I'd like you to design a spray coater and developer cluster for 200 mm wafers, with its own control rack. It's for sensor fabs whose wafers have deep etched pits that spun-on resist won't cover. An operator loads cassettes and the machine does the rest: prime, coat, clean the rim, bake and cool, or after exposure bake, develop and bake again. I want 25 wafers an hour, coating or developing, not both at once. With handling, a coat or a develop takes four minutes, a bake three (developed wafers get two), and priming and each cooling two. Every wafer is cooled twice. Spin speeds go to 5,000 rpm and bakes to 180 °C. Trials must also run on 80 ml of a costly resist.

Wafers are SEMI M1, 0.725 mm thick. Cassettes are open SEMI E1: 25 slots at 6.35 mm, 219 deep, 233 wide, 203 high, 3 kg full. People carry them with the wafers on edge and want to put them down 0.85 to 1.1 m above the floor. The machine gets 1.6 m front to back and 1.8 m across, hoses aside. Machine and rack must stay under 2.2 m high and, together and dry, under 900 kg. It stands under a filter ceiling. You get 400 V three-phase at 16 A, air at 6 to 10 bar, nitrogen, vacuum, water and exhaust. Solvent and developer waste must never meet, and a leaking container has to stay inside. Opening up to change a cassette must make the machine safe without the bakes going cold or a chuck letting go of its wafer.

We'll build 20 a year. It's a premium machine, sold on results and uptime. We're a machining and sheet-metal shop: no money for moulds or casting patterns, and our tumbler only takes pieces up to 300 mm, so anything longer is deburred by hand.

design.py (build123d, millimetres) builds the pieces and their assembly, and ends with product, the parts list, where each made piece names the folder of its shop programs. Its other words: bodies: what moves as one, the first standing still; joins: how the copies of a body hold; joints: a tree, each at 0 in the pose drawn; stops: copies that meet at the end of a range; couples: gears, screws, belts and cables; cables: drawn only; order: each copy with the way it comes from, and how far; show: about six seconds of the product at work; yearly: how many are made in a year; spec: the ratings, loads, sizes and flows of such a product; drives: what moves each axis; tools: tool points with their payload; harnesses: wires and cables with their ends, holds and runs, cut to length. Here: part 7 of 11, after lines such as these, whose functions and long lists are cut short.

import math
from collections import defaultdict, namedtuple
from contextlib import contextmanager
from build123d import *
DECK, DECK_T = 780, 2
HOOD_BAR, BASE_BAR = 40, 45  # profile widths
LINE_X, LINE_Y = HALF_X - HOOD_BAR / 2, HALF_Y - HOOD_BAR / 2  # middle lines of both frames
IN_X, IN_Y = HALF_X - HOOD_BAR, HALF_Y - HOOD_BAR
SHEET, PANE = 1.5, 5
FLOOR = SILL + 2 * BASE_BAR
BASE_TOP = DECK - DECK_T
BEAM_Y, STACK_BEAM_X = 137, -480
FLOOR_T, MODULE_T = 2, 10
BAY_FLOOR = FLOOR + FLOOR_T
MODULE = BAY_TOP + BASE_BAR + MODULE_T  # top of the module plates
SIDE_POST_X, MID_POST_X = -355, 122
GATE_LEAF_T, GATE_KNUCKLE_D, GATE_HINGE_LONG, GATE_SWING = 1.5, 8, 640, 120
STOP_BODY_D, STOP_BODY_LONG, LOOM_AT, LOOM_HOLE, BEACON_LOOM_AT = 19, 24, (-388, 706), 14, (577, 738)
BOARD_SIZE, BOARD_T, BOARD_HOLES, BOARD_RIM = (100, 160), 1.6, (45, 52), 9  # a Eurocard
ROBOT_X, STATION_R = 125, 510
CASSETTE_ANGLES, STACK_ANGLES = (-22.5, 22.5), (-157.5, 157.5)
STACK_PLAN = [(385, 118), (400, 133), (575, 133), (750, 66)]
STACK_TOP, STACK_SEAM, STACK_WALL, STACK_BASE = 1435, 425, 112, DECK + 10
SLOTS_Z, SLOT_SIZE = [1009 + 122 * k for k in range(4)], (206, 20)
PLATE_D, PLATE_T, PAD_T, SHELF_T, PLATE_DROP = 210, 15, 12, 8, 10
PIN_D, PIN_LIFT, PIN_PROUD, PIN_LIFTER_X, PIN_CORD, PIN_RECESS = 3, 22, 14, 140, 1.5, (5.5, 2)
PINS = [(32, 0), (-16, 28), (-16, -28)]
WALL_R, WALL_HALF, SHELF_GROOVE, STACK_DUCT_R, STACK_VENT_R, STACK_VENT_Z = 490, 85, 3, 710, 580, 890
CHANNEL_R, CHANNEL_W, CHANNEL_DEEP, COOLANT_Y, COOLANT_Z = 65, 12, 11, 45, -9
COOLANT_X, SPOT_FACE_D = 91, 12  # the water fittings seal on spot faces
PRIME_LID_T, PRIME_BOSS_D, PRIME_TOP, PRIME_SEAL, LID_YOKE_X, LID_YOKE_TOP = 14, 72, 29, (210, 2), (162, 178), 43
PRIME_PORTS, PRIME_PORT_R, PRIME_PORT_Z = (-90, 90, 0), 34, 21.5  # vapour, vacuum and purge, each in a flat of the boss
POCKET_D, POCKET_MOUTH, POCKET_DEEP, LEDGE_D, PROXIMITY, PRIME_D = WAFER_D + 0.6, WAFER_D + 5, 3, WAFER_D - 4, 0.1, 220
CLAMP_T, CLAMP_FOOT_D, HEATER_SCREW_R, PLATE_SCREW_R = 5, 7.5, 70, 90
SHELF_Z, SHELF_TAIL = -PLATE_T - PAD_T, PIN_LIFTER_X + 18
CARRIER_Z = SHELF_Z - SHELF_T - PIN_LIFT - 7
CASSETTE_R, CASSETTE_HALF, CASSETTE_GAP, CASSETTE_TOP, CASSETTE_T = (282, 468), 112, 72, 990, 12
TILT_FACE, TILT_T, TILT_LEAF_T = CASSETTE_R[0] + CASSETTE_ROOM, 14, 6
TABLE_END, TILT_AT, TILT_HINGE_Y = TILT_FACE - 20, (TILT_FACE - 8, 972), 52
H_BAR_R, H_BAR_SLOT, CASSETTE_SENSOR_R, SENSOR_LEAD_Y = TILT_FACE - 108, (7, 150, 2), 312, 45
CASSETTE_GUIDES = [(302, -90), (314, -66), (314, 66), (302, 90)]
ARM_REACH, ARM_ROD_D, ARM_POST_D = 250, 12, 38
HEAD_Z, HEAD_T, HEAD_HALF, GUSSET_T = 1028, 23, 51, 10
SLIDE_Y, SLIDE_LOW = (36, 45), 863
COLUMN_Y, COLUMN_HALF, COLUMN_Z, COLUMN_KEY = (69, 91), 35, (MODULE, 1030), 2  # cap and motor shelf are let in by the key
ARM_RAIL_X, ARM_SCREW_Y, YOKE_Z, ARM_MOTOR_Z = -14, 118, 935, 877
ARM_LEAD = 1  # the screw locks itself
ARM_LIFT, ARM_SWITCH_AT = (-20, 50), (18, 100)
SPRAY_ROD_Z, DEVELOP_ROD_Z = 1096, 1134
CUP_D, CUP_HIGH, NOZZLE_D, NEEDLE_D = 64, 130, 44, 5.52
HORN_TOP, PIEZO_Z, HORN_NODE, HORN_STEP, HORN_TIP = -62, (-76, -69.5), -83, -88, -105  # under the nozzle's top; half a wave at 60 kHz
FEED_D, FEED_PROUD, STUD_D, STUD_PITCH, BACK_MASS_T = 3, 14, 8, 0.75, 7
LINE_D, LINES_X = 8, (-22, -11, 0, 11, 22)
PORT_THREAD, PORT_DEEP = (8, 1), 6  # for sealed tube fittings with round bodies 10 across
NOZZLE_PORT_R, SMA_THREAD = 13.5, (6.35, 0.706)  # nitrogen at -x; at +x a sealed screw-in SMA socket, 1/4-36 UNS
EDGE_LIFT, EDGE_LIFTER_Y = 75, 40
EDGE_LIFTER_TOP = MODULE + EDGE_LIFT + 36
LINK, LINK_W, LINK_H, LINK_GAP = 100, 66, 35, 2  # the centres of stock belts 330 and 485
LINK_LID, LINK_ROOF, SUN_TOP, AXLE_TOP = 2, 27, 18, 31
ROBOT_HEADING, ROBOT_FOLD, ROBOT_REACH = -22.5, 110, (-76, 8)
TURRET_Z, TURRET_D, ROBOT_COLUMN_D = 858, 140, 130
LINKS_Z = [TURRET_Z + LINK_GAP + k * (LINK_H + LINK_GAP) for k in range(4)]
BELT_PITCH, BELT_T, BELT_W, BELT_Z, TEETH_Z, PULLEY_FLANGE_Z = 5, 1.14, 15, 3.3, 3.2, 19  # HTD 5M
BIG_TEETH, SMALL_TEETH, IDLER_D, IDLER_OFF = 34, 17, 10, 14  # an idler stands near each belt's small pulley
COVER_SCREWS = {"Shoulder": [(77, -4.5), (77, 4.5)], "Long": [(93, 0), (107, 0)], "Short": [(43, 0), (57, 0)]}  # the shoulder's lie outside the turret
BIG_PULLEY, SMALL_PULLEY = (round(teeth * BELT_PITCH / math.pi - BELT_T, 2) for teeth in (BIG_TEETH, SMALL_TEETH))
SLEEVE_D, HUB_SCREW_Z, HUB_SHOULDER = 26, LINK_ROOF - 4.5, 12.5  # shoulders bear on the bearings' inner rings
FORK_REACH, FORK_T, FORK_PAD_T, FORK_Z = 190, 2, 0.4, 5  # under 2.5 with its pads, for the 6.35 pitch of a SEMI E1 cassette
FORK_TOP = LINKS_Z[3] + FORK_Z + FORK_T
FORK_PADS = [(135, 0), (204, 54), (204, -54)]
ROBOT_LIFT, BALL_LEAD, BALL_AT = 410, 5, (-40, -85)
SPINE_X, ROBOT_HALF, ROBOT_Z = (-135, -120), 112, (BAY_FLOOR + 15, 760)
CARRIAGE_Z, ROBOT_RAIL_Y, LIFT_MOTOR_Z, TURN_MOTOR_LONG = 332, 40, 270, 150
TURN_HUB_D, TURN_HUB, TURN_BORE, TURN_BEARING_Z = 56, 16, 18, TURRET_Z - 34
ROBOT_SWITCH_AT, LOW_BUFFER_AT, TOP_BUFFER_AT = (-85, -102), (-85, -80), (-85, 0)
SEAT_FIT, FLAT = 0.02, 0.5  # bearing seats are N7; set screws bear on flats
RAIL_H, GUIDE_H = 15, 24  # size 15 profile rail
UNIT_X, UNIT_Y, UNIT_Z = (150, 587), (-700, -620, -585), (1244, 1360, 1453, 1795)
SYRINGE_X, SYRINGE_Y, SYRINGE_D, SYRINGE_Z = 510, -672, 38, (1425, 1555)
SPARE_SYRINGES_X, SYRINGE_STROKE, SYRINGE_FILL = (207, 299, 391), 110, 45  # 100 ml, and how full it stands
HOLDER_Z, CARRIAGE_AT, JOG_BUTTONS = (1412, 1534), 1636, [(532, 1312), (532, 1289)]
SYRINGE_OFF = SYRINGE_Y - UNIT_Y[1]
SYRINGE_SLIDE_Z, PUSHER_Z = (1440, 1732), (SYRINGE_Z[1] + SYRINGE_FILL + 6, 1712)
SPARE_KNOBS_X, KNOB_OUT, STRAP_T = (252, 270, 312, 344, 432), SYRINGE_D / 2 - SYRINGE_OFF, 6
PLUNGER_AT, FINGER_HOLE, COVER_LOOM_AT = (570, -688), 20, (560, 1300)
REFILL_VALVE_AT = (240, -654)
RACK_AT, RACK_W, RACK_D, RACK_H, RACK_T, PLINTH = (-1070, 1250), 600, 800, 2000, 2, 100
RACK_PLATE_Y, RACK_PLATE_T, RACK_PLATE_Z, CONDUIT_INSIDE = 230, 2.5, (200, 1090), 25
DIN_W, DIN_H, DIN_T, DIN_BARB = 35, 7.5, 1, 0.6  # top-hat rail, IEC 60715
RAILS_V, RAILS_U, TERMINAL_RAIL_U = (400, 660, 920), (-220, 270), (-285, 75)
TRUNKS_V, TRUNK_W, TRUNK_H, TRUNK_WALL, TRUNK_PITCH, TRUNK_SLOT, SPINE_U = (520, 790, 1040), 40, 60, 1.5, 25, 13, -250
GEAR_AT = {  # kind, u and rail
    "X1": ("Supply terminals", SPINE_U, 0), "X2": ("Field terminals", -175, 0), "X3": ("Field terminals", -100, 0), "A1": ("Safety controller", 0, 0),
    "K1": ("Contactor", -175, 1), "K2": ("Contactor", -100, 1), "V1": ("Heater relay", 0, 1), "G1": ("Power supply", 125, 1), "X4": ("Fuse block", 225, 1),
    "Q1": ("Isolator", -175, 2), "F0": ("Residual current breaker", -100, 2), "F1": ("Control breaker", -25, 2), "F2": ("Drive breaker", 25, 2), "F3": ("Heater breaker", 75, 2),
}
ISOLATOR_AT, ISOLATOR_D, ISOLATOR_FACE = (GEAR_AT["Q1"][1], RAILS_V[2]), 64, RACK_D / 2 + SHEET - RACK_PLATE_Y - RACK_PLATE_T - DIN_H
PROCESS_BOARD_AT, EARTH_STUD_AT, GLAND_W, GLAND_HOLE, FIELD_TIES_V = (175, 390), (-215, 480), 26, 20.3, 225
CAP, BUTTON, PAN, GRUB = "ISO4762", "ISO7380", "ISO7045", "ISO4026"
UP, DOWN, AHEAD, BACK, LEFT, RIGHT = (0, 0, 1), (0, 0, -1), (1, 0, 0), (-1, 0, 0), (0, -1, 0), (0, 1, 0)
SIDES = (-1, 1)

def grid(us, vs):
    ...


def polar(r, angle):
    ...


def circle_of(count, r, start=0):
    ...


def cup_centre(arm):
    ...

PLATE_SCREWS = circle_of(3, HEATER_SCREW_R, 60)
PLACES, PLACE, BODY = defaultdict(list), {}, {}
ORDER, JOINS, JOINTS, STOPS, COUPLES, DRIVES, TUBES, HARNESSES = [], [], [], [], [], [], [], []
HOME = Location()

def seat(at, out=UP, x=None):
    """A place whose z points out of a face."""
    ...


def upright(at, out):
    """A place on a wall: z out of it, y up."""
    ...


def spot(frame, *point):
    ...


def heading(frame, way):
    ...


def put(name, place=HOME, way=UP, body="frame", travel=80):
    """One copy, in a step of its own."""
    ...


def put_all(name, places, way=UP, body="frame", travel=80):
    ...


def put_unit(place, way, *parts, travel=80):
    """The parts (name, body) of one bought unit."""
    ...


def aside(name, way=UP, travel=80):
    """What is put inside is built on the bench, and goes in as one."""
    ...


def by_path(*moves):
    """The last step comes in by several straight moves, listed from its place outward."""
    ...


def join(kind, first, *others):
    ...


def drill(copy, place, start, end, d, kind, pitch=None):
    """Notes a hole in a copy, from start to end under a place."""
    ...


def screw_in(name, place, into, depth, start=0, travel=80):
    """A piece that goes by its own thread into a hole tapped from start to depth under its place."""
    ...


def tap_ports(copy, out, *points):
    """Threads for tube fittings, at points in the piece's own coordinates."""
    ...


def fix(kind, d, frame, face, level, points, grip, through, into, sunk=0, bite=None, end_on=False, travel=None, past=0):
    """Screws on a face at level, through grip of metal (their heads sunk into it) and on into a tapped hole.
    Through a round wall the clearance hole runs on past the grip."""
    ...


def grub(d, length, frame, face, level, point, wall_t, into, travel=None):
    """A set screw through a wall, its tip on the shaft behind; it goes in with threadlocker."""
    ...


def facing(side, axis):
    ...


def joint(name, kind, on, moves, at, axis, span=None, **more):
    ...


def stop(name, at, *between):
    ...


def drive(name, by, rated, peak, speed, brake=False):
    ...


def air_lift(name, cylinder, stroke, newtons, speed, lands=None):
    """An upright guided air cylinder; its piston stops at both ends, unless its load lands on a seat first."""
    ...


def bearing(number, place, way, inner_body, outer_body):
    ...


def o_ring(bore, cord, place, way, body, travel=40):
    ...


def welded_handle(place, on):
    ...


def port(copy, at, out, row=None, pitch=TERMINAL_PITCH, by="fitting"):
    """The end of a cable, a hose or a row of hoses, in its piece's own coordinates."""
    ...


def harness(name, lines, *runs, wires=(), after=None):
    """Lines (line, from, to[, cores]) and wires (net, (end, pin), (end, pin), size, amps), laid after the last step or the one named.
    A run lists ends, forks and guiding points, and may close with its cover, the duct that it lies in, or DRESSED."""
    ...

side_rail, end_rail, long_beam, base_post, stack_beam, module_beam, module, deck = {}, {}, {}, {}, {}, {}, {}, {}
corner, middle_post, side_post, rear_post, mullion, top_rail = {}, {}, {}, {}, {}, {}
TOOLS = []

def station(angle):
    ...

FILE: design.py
def lay_arm_head(name, on_rod, body):
    """What the rod carries."""
    def clamped(piece, y, face, level, way):
        copy = put(piece, on_rod, heading(on_rod, (0, way, 0)), body, 150)
        grub(4, 5 if abs(level) == 11 else 6, on_rod, face, level, (0, y), abs(level) - ARM_ROD_D / 2, copy)
        return copy

    tip = on_rod * Pos(0, ARM_REACH)
    if name.startswith("develop"):
        tail = clamped("Tail manifold", -58, "-z", -12, -1)
        clamped("Tube comb", 95, "-z", -12, 1)
        head = clamped("Head manifold", ARM_REACH - 36, "-z", -12, 1)
        for copy, out, y, z in ((tail, DOWN, -95, 12), (tail, RIGHT, -50, 23), (head, LEFT, ARM_REACH - 44, 23)):
            tap_ports(copy, out, *[(x, y, z) for x in LINES_X])
        nozzles = [screw_in("Developer nozzle", tip * seat((x, 0, 12), DOWN), head, 12, travel=12) for x in LINES_X]
        join("press", put("Nozzle bar", on_rod, DOWN, body, 45), *nozzles)
        return
    clamped("Edge tail clamp" if name.startswith("edge") else "Tail clamp", -59, "+z", 11, -1)
    if name.startswith("edge"):
        join("press", clamped("Needle holder", ARM_REACH - 37, "+z", 11, 1), put("Edge needle", tip, body=body))
        return
    holder, top = clamped("Nozzle holder", ARM_REACH - 40, "+z", 12, 1), tip * Pos(0, 0, -24)
    with aside(f"{name} nozzle", travel=140):
        horn = put("Horn", top, body=body)
        rings = put("Piezo stack", top, body=body)
        nut = put("Back mass", top * Pos(0, 0, PIEZO_Z[1]), body=body)
        drill(nut, PLACE[nut], -BACK_MASS_T, 0, STUD_D, "tap", STUD_PITCH)
        join("press", horn, put("Feed tube", top, body=body))
        o_ring(28, 2, top * Pos(0, 0, HORN_NODE + 2.3), UP, body)
        housing = put("Nozzle housing", top, body=body, travel=110)
        tap_ports(housing, UP, (-NOZZLE_PORT_R, 0, 0))
        drill(housing, top * Pos(NOZZLE_PORT_R, 0), 0, PORT_DEEP, SMA_THREAD[0], "tap", SMA_THREAD[1])  # the socket goes with the piezo's leads
        leads, socket = port(rings, (8, 0, sum(PIEZO_Z) / 2), (0.6, 0, 0.8), RIGHT, 1, "lead"), port(housing, (NOZZLE_PORT_R - 0.5, 0, -8), DOWN, RIGHT, 1, "solder")
        harness(f"{name} piezo", [], (leads, socket), wires=[(f"{name} {net}", (leads, k), (socket, k), f"AWG28 PTFE {colour}", 0.2) for k, net, colour in ((1, "drive", "red"), (2, "return", "black"))])
        put("Gas shroud", top, DOWN, body)
    grub(4, 6, tip, "+y", 28, (0, -37), 6, holder)


def lay_screw_lift(name, arm, place, lifted):
    """Column, rail and lead screw; gives the gussets that the head plate sits on."""
    lift, screw = f"{name} lift", f"{name} screw"
    inward, outward = heading(place, RIGHT), heading(place, LEFT)
    middle, cap_top = sum(COLUMN_Y) / 2, COLUMN_Z[1] + 15
    with aside(f"{name} column", travel=320):
        column, shelf = put("Arm column", place), put("Motor shelf", place, inward)
        fix(CAP, 5, place, "-y", COLUMN_Y[0], [(2, ARM_MOTOR_Z + 5)], 22 - COLUMN_KEY, column, shelf, 6, 16)
        home = YOKE_Z + ARM_LIFT[0] - 1.5
        screw_in("Home switch", place * Pos(*ARM_SWITCH_AT, home), shelf, home - ARM_MOTOR_Z + 2, home - ARM_MOTOR_Z - 10)
        guide = put("Arm rail", place * seat((ARM_RAIL_X, COLUMN_Y[0], 825), UP, LEFT), outward)
        fix(CAP, 3, PLACE[guide], "+x", RAIL_H, [(0, 10), (0, 190)], RAIL_H, guide, column, 5)
        runner = put("Guide block", lifted * seat((ARM_RAIL_X, COLUMN_Y[0], 900), UP, LEFT), body=lift, travel=180)
        slide = put("Arm slide", lifted, outward, lift)
        fix(CAP, 4, lifted, "-y", SLIDE_Y[0], [(ARM_RAIL_X - 13, 887), (ARM_RAIL_X + 13, 913)], 9, slide, runner, 4, 5)
        with aside(f"{name} yoke", inward, 100):
            yoke, nut = put("Nut yoke", lifted, body=lift), put("Lift nut", lifted * seat((0, ARM_SCREW_Y, YOKE_Z), DOWN), DOWN, lift)
            join("press", yoke, nut)  # the arm's weight lies on the nut's flange
        fix(CAP, 5, lifted, "-y", SLIDE_Y[0], [(18, YOKE_Z + 7.5)], 9, slide, yoke)
        motor = put_unit(place * Pos(0, ARM_SCREW_Y, ARM_MOTOR_Z), DOWN, ("Lift motor case", "frame"), ("Lift screw", screw), travel=170)
        fix(CAP, 3, place, "+z", ARM_MOTOR_Z + 10, grid((-13.5, 13.5), [ARM_SCREW_Y]), 10, shelf, motor[0], 4)
        cap = put("Column cap", place)
        fix(CAP, 6, place, "+z", cap_top, [(0, middle)], 15 - COLUMN_KEY, cap, column, 6.5)
        gussets = []
        for s in SIDES:
            gussets.append(put("Arm gusset", lifted * Pos(s * (HEAD_HALF - GUSSET_T / 2), 0), heading(place, (s, 0, 0)), lift))
            fix(BUTTON, 4, lifted, facing(s, "x"), s * HEAD_HALF, grid([sum(SLIDE_Y) / 2], (875, 975)), GUSSET_T, gussets[-1], slide)
        if name != "develop arm 1":
            cover = put("Lift cover", place, inward, travel=55)
            for s in SIDES:
                fix(BUTTON, 4, place, facing(s, "x"), s * (30 + SHEET), [(104, cap_top - 7.5)], SHEET, cover, cap)
    fix(CAP, 8, place, "-z", MODULE - MODULE_T, grid((-12, 12), [middle]), MODULE_T, module[1 if arm.y > 0 else -1], column, travel=200)
    joint(lift, "slide", "frame", lift, spot(place, ARM_RAIL_X, COLUMN_Y[0], 900), UP, [z - arm.lift for z in ARM_LIFT])
    joint(screw, "hinge", "frame", screw, spot(place, 0, ARM_SCREW_Y, ARM_MOTOR_Z), UP)
    COUPLES.append({"follows": screw, "drive": lift, "ratio": -360 / ARM_LEAD, "between": [motor[1], nut], "unit": True})
    drive(lift, motor, 90, 250, 50)
    return gussets


def lay_arm(name, arm):
    plate, lift, swing = module[1 if arm.y > 0 else -1], f"{name} lift", f"{name} swing"
    place, cup_place = Pos(arm.x, arm.y) * Rot(0, 0, arm.facing), Pos(*cup_centre(arm))
    lifted = place * Pos(0, 0, arm.lift)
    swung = lifted * Rot(0, 0, arm.swing)
    rod_z = DEVELOP_ROD_Z if name.startswith("develop") else SPRAY_ROD_Z
    on_rod = swung * Pos(0, 0, rod_z)

    fitting = screw_in("Cup fitting", cup_place * Pos(0, 0, MODULE), plate, MODULE_T + 3, travel=300)
    with aside(f"{name} cup", travel=300):
        cup, pipe = put("Parking cup", cup_place * Pos(0, 0, arm.cup)), put("Drain pipe", cup_place * Pos(0, 0, arm.cup - CUP_HIGH), DOWN)
    join("weld", cup, pipe)  # TIG
    join("crimp", fitting, pipe)  # the nut swages the fitting's ferrule on the pipe

    if name == "edge arm":
        cylinder = put_unit(place * Pos(0, EDGE_LIFTER_Y, EDGE_LIFTER_TOP), UP, ("Edge cylinder body", "frame"), ("Edge cylinder rods", lift), travel=300)
        fix(CAP, 4, place, "-z", MODULE - MODULE_T, [(e * 25, EDGE_LIFTER_Y + e * 11.5) for e in SIDES], MODULE_T, plate, cylinder[0], travel=110)
        air_lift(lift, cylinder, EDGE_LIFT, 290, 100)
        seats, highest = [((e * 28, EDGE_LIFTER_Y), cylinder[1]) for e in SIDES], EDGE_LIFT
    else:
        seats = [((e * (HEAD_HALF - GUSSET_T / 2), 10), gusset) for e, gusset in zip(SIDES, lay_screw_lift(name, arm, place, lifted))]
        highest = ARM_LIFT[1] - arm.lift
    with aside(f"{name} head", travel=260):
        head = put("Edge head plate" if name == "edge arm" else "Head plate", lifted, body=lift)
        gear = put_unit(lifted * Pos(0, 0, HEAD_Z - HEAD_T), DOWN, ("Swing motor case", lift), ("Swing motor shaft", swing))
        fix(CAP, 4, lifted, "+z", HEAD_Z, [(-17, 0), (17, 0)], HEAD_T, head, gear[0], 6)
    for at, below in seats:
        fix(CAP, 4, lifted, "+z", HEAD_Z, [at], HEAD_T, head, below, 6)
    with aside(f"{name} boom", travel=200):
        post = put("Long arm post" if rod_z == DEVELOP_ROD_Z else "Short arm post", swung, body=swing)
        put("Arm rod", on_rod, heading(swung, RIGHT), swing, 100)
        grub(5, 6, on_rod, "+z", 12, (0, 0), 6, post)
        lay_arm_head(name, on_rod, swing)
    grub(5, 12, swung, "-y", -ARM_POST_D / 2, (0, HEAD_Z + 13), 13 + FLAT, post)
    joint(swing, "hinge", lift, swing, spot(lifted, 0, 0, HEAD_Z), UP, arm.sweep, after={lift: highest})
    drive(swing, gear, 4, 7.5, 90)
    lay_arm_lines(name, arm, on_rod)


def lay_plate(name, place, walls, hot, topmost):
    """One level of a stack, with its pin lifter. One screw locks a shelf in its grooves; the top shelf ties both walls."""
    pins, under, lifter = f"{name} pins", SHELF_Z - SHELF_T, "Lid cylinder" if hot and topmost else "Pin cylinder"
    with aside(name, heading(place, AHEAD), 200):
        shelf = put("Stack shelf", place)
        if hot:
            layers = [put(layer, place) for layer in ("Heater clamp", "Heater pad")]
            for at in PINS * topmost:
                o_ring(PIN_D, PIN_CORD, place * Pos(*at, PIN_RECESS[1] / 2 - PLATE_T), UP, "frame")
            plate = put("Priming plate" if topmost else "Hot plate", place)
            if topmost:
                join("press", plate, o_ring(*PRIME_SEAL, place * Pos(0, 0, POCKET_DEEP - 0.4 * PRIME_SEAL[1]), UP, "frame"))
        else:
            with aside(f"{name} brazed"):
                *layers, plate = (put(layer, place) for layer in ("Cool plate base", "Cool plate"))
                join("braze", plate, *layers)
                tap_ports(plate, AHEAD, *[(COOLANT_X, s * COOLANT_Y, COOLANT_Z) for s in SIDES])
        fix(CAP, 4, place, "-z", under, PLATE_SCREWS if hot else circle_of(2, PLATE_SCREW_R, 90), -PLATE_T - 1 + hot - under, [shelf, *layers], plate, 4, 10)
        cylinder = put_unit(place * seat((PIN_LIFTER_X, 0, SHELF_Z), DOWN, RIGHT), UP, (f"{lifter} body", "frame"), (f"{lifter} rods", pins))
        fix(CAP, 3, place, "-z", under, [(PIN_LIFTER_X - 5, -10), (PIN_LIFTER_X + 5, 10)], SHELF_T, shelf, cylinder[0], 4)
        with aside(pins, DOWN):
            carrier = put("Pin carrier", place, body=pins)
            join("press", carrier, *put_all("Lift pin", [place * Pos(*at) for at in PINS], body=pins))
        fix(BUTTON, 4, place, "-z", CARRIER_Z, [(PIN_LIFTER_X, 0)], 4, carrier, cylinder[1])
        if hot and topmost:
            with aside("priming lid", travel=120):
                lid, yoke = put("Priming lid", place, body=pins), put("Lid yoke", place, body=pins)
                for angle in PRIME_PORTS:
                    tap_ports(lid, (*polar(1, angle), 0), (*polar(PRIME_PORT_R, angle), PRIME_PORT_Z))
                fix(CAP, 4, place, "+z", LID_YOKE_TOP, grid((-14, 14), [0]), LID_YOKE_TOP - PRIME_TOP, yoke, lid, 5)
            fix(BUTTON, 5, place, "-z", CARRIER_Z, [(sum(LID_YOKE_X) / 2, 0)], 6, carrier, yoke)
        elif hot:
            join("rests", put("Bake cover", place), shelf)
    for s, side_wall in list(zip(SIDES, walls))[:1 + topmost]:
        fix(BUTTON, 4, place, facing(s, "y"), s * (STACK_WALL + 8), [(WALL_R - STATION_R, SHELF_Z - SHELF_T / 2)], 8 - SHELF_GROOVE, side_wall, shelf)
    air_lift(pins, cylinder, PIN_LIFT, 75, 30)


def lay_stack(s, angle, kind, count):
    place = station(angle)
    with aside(f"{kind} stack frame"):
        base = put("Stack base", place)
        join("glue", base, put("Exhaust pipe", place * Pos(STACK_VENT_R, 0, STACK_VENT_Z)))
        walls = put_all("Stack wall", [place * Pos(WALL_R, e * STACK_WALL) * Rot(0, 0, 90 + 90 * e) for e in SIDES])
        for side_wall in walls:
            fix(CAP, 4, PLACE[side_wall], "-z", DECK, grid((-65, 65), [-4]), STACK_BASE - DECK, base, side_wall, 6)
    for at, beam in (((-300, s * BEAM_Y), long_beam["Upper", s]), ((STACK_BEAM_X, s * 310), stack_beam[s])):
        fix(CAP, 6, HOME, "+z", STACK_BASE, [at], STACK_BASE - BASE_TOP, [base, deck[-1, s]], beam)
    for k, z in enumerate(SLOTS_Z[:count]):
        lay_plate(f"{kind} plate {k + 1}", place * Pos(STATION_R, 0, z - PLATE_DROP), walls, kind == "hot", k == count - 1)
    lay_stack_lines(s, place, kind, count)
    front = put("Stack front", place, travel=660)
    fix(BUTTON, 4, place, "-x", STACK_PLAN[0][0], [(0, DECK + 5)], SHEET, front, base)
    with aside(f"{kind} stack hood"):
        shell, side, top = put("Stack shell", place), put("Stack side", place, heading(place, RIGHT)), put("Stack top", place)
        join("weld", top, shell, side)  # TIG, ground flush
        join("weld", shell, side)
        welded_handle(place * Pos(560, 0, STACK_TOP), top)
    by_path((0, 0, 4), [340 * v for v in heading(place, AHEAD)])  # off the tabs, and out through the rear
    fix(BUTTON, 3, place, "+x", STACK_PLAN[3][0], [(0, DECK + 5)], SHEET, shell, base)


def lay_cassette_station(s, angle, name):
    place, tilt = station(angle), f"{name} tilt"
    outward = heading(place, AHEAD)
    posts = [(355, -70), (355, 70)]
    with aside(f"{name} stand"):
        base = put("Station base", place)
        pillars = [screw_in("Station pillar", place * Pos(*at), base, 3 - DECK, -DECK - 12) for at in posts]
    fix(CAP, 6, HOME, "+z", DECK + 12, grid((410, 540), [s * BEAM_Y]), 12 + DECK_T, [base, deck[1, s]], long_beam["Upper", s])
    with aside(f"{name} housing", travel=210):
        housing = put("Station housing", place)
        side, front = (put(piece, place, travel=210) for piece in ("Station side", "Station front"))
        join("weld", housing, side, front)  # TIG
        join("weld", side, front)
    join("rests", housing, deck[1, s])  # round the base, and shut in by the table
    with aside(f"{name} table"):
        table = put("Station table", place)
        screw_in("Cassette sensor", place * seat((CASSETTE_SENSOR_R, 0, CASSETTE_TOP - 1), DOWN), table, 3, 1 - CASSETTE_T)
    for copy in (base, deck[1, s]):
        drill(copy, place * Pos(CASSETTE_SENSOR_R, -s * SENSOR_LEAD_Y, DECK + 12), 0, 12 + DECK_T, LOOM_HOLE, "clear")
    for post, at in zip(pillars, posts):
        fix(CAP, 6, place, "+z", CASSETTE_TOP, [at], CASSETTE_T, table, post, 7)
    join("snap", table, *put_all("Cassette guide", [place * Pos(*at) for at in CASSETTE_GUIDES]))
    shield = put("Station shield", place)
    fix(BUTTON, 4, place, "-x", CASSETTE_R[0] - PANE, grid((-40, 40), [CASSETTE_TOP - 6]), PANE, shield, table)
    r, z = TILT_AT
    hinges = []
    for y in (-TILT_HINGE_Y, TILT_HINGE_Y):
        hinges.append(put_unit(place * Pos(r, y, z), outward, ("Tilt hinge foot", "frame"), ("Tilt hinge leaf", tilt)))
        fix(BUTTON, 4, place, "+x", TABLE_END + 4, grid((y - 13.5, y + 13.5), [CASSETTE_TOP - 6]), 4, hinges[-1][0], table)
    plate = put("Tilt plate", place, outward, tilt)
    for e, (_, leaf) in zip(SIDES, hinges):
        fix(CAP, 4, place, "+x", TILT_FACE + TILT_T, grid([e * TILT_HINGE_Y], (z + 28, z + 50)), TILT_T - TILT_LEAF_T, plate, leaf, 4, 6)
        screw_in("Tilt knob", place * seat((TILT_FACE + TILT_T / 2, e * 82, z + 135), (0, e, 0)), plate, 12, travel=15)
    joint(tilt, "hinge", "frame", tilt, spot(place, r, 0, z), heading(place, RIGHT), (0, 90), holds_by=hinges[0], after={"load gate": GATE_SWING})


# ---------------------------------------------------------------- layout: robot, syringe unit, rack

ROBOT_BODIES = ("robot turn", "robot reach", "robot elbow", "robot second elbow", "robot wrist")

def lay_robot_arm(turret):
    """Built from the wrist down, and set on the reach motor's shaft as one; the first belt then goes on its small pulley from below."""
    def hub_screw(frame, hub, radius):
        grub(4, 6, frame, "-x", -radius, (0, HUB_SCREW_Z), radius - 5 + FLAT, hub, LINK_W / 2)

    lengths, folds = (LINK, 2 * LINK, LINK), (ROBOT_FOLD, -ROBOT_FOLD, ROBOT_FOLD, 0)
    frames, at = [], Vector(ROBOT_X, 0)
    for k, fold in enumerate(folds):
        frames.append(Pos(at.X, at.Y, LINKS_Z[k]) * Rot(0, 0, ROBOT_HEADING + fold))
        at += Vector(*polar(lengths[k % 3], ROBOT_HEADING + fold))
    hand, sizes = ROBOT_BODIES[4], list(COVER_SCREWS)

    def idler(k, copy):
        lean = math.asin((BIG_PULLEY - SMALL_PULLEY) / 2 / LINK) * (k != 1)
        beside = (SMALL_PULLEY / 2 + BELT_T + IDLER_D / 2 + IDLER_OFF * math.sin(lean)) / math.cos(lean)
        screw_in("Belt idler", frames[k] * seat((IDLER_OFF if k == 2 else lengths[k] - IDLER_OFF, -round(beside, 2), LINK_ROOF), DOWN), copy, LINK_H - LINK_ROOF + 2, travel=30)

    def close_link(k, copy, way):
        cover = put(f"{sizes[k]} link cover", frames[k], way, BODY[copy])
        fix(BUTTON, 3, frames[k], "-z", 0, COVER_SCREWS[sizes[k]], LINK_LID, cover, copy)

    suns, wheels, belts = {0: turret}, {}, {0: put("Shoulder belt", frames[0], body=ROBOT_BODIES[1])}
    with aside("robot arm"):
        above = put("Wrist", frames[3], body=hand)
        fork = put("Fork", frames[3], DOWN, hand)
        fix(BUTTON, 4, frames[3], "-z", FORK_Z, grid([33], (-11, 11)), FORK_T, fork, above)
        join("glue", fork, *put_all("Fork pad", [frames[3] * Pos(*pad) for pad in FORK_PADS], body=hand))
        TOOLS.insert(0, {"on": fork, "at": spot(frames[3], FORK_REACH, 0, FORK_Z + FORK_T), "payload_kg": 0.2})
        for k in (2, 1, 0):
            frame, body, upper, size = frames[k], ROBOT_BODIES[k + 1], ROBOT_BODIES[k + 2], sizes[k]
            elbow = frame * Pos(lengths[k], 0)
            flats = elbow * Rot(0, 0, 180 + folds[k + 1] - folds[k])
            axle = put("Elbow axle", flats, DOWN, upper)
            join("press", above, axle)
            hub_screw(frames[k + 1], above, 22 if k == 2 else 11)
            with aside(f"{body} link", DOWN):
                above, suns[k + 1] = put(f"{size} link", frame, body=body), put("Elbow sleeve", elbow * Pos(0, 0, LINK_H + LINK_GAP), body=body)
                join("press", above, suns[k + 1])
                for z, way in ((LINK_ROOF, DOWN), (LINK_H + LINK_GAP + SUN_TOP - 5, UP)):
                    inner, outer = bearing("6800", elbow * Pos(0, 0, z), way, upper, body)
                    join("press", outer, suns[k + 1])
                    join("press", inner, axle)
            with aside(f"{upper} pulley", DOWN):
                wheels[k] = put("Wrist pulley" if k == 2 else "Elbow pulley", flats, body=upper)
                grub(4, 6, flats, "+x", 11, (0, HUB_SCREW_Z), 6 + FLAT, wheels[k])
            idler(k, above)
            if k:
                belts[k] = put("Elbow belt" if k == 1 else "Shoulder belt", elbow * Rot(0, 0, 180) if k == 2 else frame, DOWN, body)
                close_link(k, above, DOWN)
            else:
                hub_screw(frame, above, 11)
    close_link(0, above, heading(frames[0], AHEAD))
    reach = {"span": ROBOT_REACH, "after": {"robot lift": SLOTS_Z[0] - FORK_TOP, "robot turn": STACK_ANGLES[0] - ROBOT_HEADING}}
    for k in range(4):
        joint(ROBOT_BODIES[k + 1], "hinge", ROBOT_BODIES[k], ROBOT_BODIES[k + 1], frames[k].position, UP, **({} if k else reach))
        if k:
            COUPLES.append({"follows": ROBOT_BODIES[k + 1], "drive": ROBOT_BODIES[k], "ratio": (-2, -1, -0.5)[k - 1], "between": [wheels[k - 1], suns[k - 1]], "belt": belts[k - 1], "planet": True})


def lay_robot():
    place, lift, turn, screw = Pos(ROBOT_X, 0), "robot lift", ROBOT_BODIES[0], "robot ball screw"
    (low, high), spine_x, ball = ROBOT_Z, sum(SPINE_X) / 2, Pos(ROBOT_X + BALL_AT[0], BALL_AT[1])
    stays, back_x = grid([72], (-94, 94)), SPINE_X[1] + GUIDE_H
    with aside("robot body", travel=750):
        spine, shelf = put("Robot spine", place), put("Robot motor shelf", place, AHEAD)
        fix(CAP, 5, place, "-x", SPINE_X[0], grid((-104, -76), [LIFT_MOTOR_Z + 6]), 15, spine, shelf, 6)
        screw_in("Home switch", place * Pos(*ROBOT_SWITCH_AT, CARRIAGE_Z - 2), shelf, CARRIAGE_Z - LIFT_MOTOR_Z, CARRIAGE_Z - LIFT_MOTOR_Z - 14)
        screw_in("Low buffer", place * Pos(*LOW_BUFFER_AT, LIFT_MOTOR_Z + 12), shelf, 13.5)
        runners = []
        for y in (-ROBOT_RAIL_Y, ROBOT_RAIL_Y):
            guide = put("Robot rail", place * Pos(SPINE_X[1], y, 215), AHEAD)
            fix(CAP, 3, PLACE[guide], "+x", RAIL_H, grid([0], (30, 190, 350, 510)), RAIL_H, guide, spine, 5)
            runners.append(put("Guide block", place * Pos(SPINE_X[1], y, CARRIAGE_Z - 55), body=lift, travel=520))
        back = put("Carriage back", place, body=lift, travel=540)
        for runner in runners:
            fix(CAP, 4, PLACE[runner], "+x", GUIDE_H + 15, [(-13, -13), (13, 13)], 15, back, runner, 4, 5)
        motor = put_unit(ball * Pos(0, 0, LIFT_MOTOR_Z), DOWN, ("Robot lift motor", "frame"), ("Ball screw", screw), travel=640)
        fix(CAP, 4, ball, "+z", LIFT_MOTOR_Z + 12, circle_of(4, 35, 45), 12, shelf, motor[0], 5)
        with aside("robot carriage", travel=480):
            plate = put("Carriage plate", place, body=lift)
            nut = put("Ball nut", ball * Pos(0, 0, CARRIAGE_Z), DOWN, lift)
            fix(CAP, 4, PLACE[nut], "-z", -10, circle_of(3, 19, 90), 10, nut, plate)
            gear = put_unit(place * Pos(0, 0, CARRIAGE_Z + 12 + TURN_MOTOR_LONG), UP, ("Turn motor case", lift), ("Turn motor flange", turn))
            fix(CAP, 5, place, "-z", CARRIAGE_Z, circle_of(3, 30), 12, plate, gear[0], 6)
            shaft = put("Turn tube", place, body=turn)
            for angle in (0, 120, 240):
                fix(CAP, 5, PLACE[gear[1]] * Rot(0, 0, angle), "+x", 37.5, [(0, TURN_HUB - 7)], 37.5 - TURN_HUB_D / 2, shaft, gear[1], past=1)
            column = put("Robot column", place, body=lift, travel=520)
            fix(CAP, 5, place, "-z", CARRIAGE_Z, circle_of(3, 59, 50), 12, plate, column, 6)
            inner, outer = bearing("6014", place * Pos(0, 0, TURN_BEARING_Z), UP, turn, lift)
            join("press", inner, shaft)
            join("press", outer, column)
        fix(CAP, 6, place, "+z", CARRIAGE_Z + 12, grid([back_x + 7.5], (-48, 48)), 12, plate, back, 7)
        top = put("Robot top plate", place, travel=110)
        fix(CAP, 6, place, "+z", high + 12, grid([spine_x], (-85, 85)), 12, top, spine, 7)
        inner, outer = bearing("6001", ball * Pos(0, 0, high + 4), UP, screw, "frame")
        join("press", inner, motor[1])
        join("press", outer, top)
        join("snap", motor[1], put("Circlip", ball * Pos(0, 0, high + 12), body=screw, travel=20))
        screw_in("Top buffer", place * seat((*TOP_BUFFER_AT, high), DOWN), top, 13.5, travel=30)
        with aside("robot foot", DOWN, 640):
            foot = put("Robot foot plate", place)
            rods = [screw_in("Robot stay", place * Pos(*at), foot, 3 - BAY_FLOOR, -low) for at in stays]
        fix(CAP, 6, place, "-z", BAY_FLOOR, grid([spine_x], (-85, 85)), 15, foot, spine, 7)
        for rod, at in zip(rods, stays):
            fix(CAP, 6, place, "+z", high + 12, [at], 12, top, rod, 7)
    for s in SIDES:
        fix(CAP, 6, place, "+z", low, grid((-100, 60), [s * BEAM_Y]), low - FLOOR, [foot, "Bay floor-1"], long_beam["Lower", s], 3)
    with aside("robot turret", travel=140):
        turret = put("Turret", place * Pos(0, 0, LINKS_Z[0]), body=turn)
        reach = put_unit(place * Pos(0, 0, TURRET_Z - 12) * Rot(0, 0, ROBOT_HEADING + ROBOT_FOLD), DOWN, ("Reach motor case", turn), ("Reach motor shaft", ROBOT_BODIES[1]))
        fix(CAP, 3, place, "+z", LINKS_Z[0] + SUN_TOP, circle_of(3, 19), 12 + LINK_GAP + SUN_TOP, turret, reach[0], 8)
    fix(CAP, 3, place, "+z", TURRET_Z, circle_of(3, 31, 60), 14, turret, shaft, 4)
    joint(lift, "slide", "frame", lift, spot(place, SPINE_X[1], 0, CARRIAGE_Z), UP, (0, ROBOT_LIFT))
    joint(screw, "hinge", "frame", screw, spot(ball, 0, 0, high), UP)
    joint(turn, "hinge", lift, turn, spot(place, 0, 0, TURRET_Z), UP, (-160, 200))
    COUPLES.append({"follows": screw, "drive": lift, "ratio": -360 / BALL_LEAD, "between": [motor[1], nut], "unit": True})
    drive(lift, motor, 720, 2100, 250, True)
    drive(turn, gear, 22, 54, 180)
    drive(ROBOT_BODIES[1], reach, 7.8, 28, 180)


def lay_syringe_unit():
    pump, body, clamp_z = Pos(SYRINGE_X, UNIT_Y[1]), "syringe", HOLDER_Z[1] + 8
    with aside("syringe unit", LEFT, 220):
        panel = put("Syringe panel")
        join("weld", panel, *put_all("Spare seat", [Pos(x, UNIT_Y[1], z) for x, z in grid(SPARE_SYRINGES_X, HOLDER_Z)], LEFT))  # TIG tacks
        tray_copy = put("Syringe tray", way=LEFT)
        join("weld", tray_copy, panel, put("Valve box", way=DOWN))  # TIG stitches
        with aside("syringe drive cover", RIGHT):
            cover = put("Syringe drive cover")
            welded_handle(Pos(500, UNIT_Y[2] - 16, UNIT_Z[2]), cover)
        join("weld", panel, cover)  # TIG stitches
        with aside("syringe slide", LEFT):
            slide = put_unit(pump, LEFT, ("Syringe slide", "frame"), ("Syringe carriage", body))
            rest, under = put("Syringe seat", pump, DOWN), SYRINGE_Z[0] - 16
            fix(CAP, 6, pump, "-z", under, [(0, -16)], SYRINGE_SLIDE_Z[0] - under, rest, slide[0], 7)
        fix(BUTTON, 4, pump, "+y", 2, grid([0], (1470, 1720)), 2, panel, slide[0])
        with aside("syringe", LEFT):
            put_unit(pump * Pos(0, SYRINGE_OFF), UP, ("Syringe barrel", "frame"), ("Syringe plunger", body))
            pusher = put("Plunger pusher", pump, body=body)
            grub(4, 6, pump, "-y", -70, (0, PUSHER_Z[0] + 6), 13, pusher)
            screw_in("Pusher grip", pump * seat((19, -42, PUSHER_Z[1] - 8), AHEAD), pusher, 12)
        fix(CAP, 4, pump, "-y", -47, grid([0], (CARRIAGE_AT, CARRIAGE_AT + 19)), 10, pusher, slide[1])
        for name, xs, z in (("Clamp knob", SPARE_KNOBS_X, clamp_z + 6), ("Knob pillar", (SYRINGE_X - 28, SYRINGE_X + 28), clamp_z)):
            places = [upright((x, UNIT_Y[1], z), LEFT) for x in xs]
            for post in put_all(name, places, LEFT):
                drill(panel, PLACE[post], 0, 4, 4, "tap")
        put("Syringe strap", pump, LEFT)
        put_all("Thumb screw", [place * Pos(0, 0, KNOB_OUT + STRAP_T) for place in places], LEFT)
        screw_in("Index plunger", seat((*PLUNGER_AT, UNIT_Z[0]), DOWN), tray_copy, 5)
        screw_in("Refill valve", seat((*REFILL_VALVE_AT, UNIT_Z[0]), DOWN), tray_copy, 5)
        by_path((0, 0, -8), (150, 0, 0))
        join("clamp", tray_copy, *put_all("Jog button", [upright((x, UNIT_Y[0], z), LEFT) for x, z in JOG_BUTTONS], LEFT))  # by their own collars, which are not drawn
    fix(BUTTON, 5, HOME, "+x", MID_POST_X + HOOD_BAR / 2 + 2, grid([-LINE_Y], (UNIT_Z[0] + 20, 1650)), 2, panel, middle_post[-1])
    fix(BUTTON, 5, HOME, "-x", IN_X - 2, grid([-LINE_Y], (UNIT_Z[0] + 20, 1650)), 2, panel, corner[1, -1])
    joint(body, "slide", "frame", body, spot(pump, 0, -14, CARRIAGE_AT), DOWN, (SYRINGE_FILL - SYRINGE_STROKE, SYRINGE_FILL))
    stop(body, SYRINGE_FILL - SYRINGE_STROKE, *slide)
    stop(body, SYRINGE_FILL, *slide)
    drive(body, slide, 200, 300, 10)


RACK = Pos(*RACK_AT) * Rot(0, 0, -90)
GEAR_PLATE = RACK * upright((0, RACK_PLATE_Y + RACK_PLATE_T, 0), RIGHT)
gear = {}


def lay_switchgear(plate):
    out = heading(GEAR_PLATE, UP)
    round_flange = [[70 * v for v in heading(GEAR_PLATE, way)] for way in (UP, AHEAD)]
    rails = [put("Terminal rail", GEAR_PLATE * Pos(0, RAILS_V[0]), out)]
    by_path(*round_flange)
    rails += [put("Gear rail", GEAR_PLATE * Pos(0, v), out) for v in RAILS_V[1:]]
    join("weld", plate, *rails)  # spots
    join("glue", plate, put("Riser duct", GEAR_PLATE * Pos(SPINE_U, 0), out), *put_all("Wire duct", [GEAR_PLATE * Pos(0, v) for v in TRUNKS_V], out))
    for tag, (name, u, rail) in GEAR_AT.items():
        gear[tag], *moving = put_unit(GEAR_PLATE * Pos(u, RAILS_V[rail], DIN_H), out, (name, "frame"), *[("Isolator handle", "isolator")] * (name == "Isolator"))
        if u == SPINE_U:
            by_path(*round_flange)
        join("snap", gear[tag], rails[rail])
        for handle in moving:
            joint("isolator", "hinge", "frame", "isolator", spot(PLACE[handle], 0, 0, ISOLATOR_FACE), out, (0, 90), holds_by=[gear[tag], handle])
    board = put("Process board", GEAR_PLATE * Pos(*PROCESS_BOARD_AT) * Rot(0, 0, -90), out)
    fix(BUTTON, 3, PLACE[board], "+z", BOARD_T, grid(*[(-v, v) for v in BOARD_HOLES]), BOARD_T, board, plate, bite=5)
    join("weld", plate, put("Earth stud", GEAR_PLATE * Pos(*EARTH_STUD_AT), out))
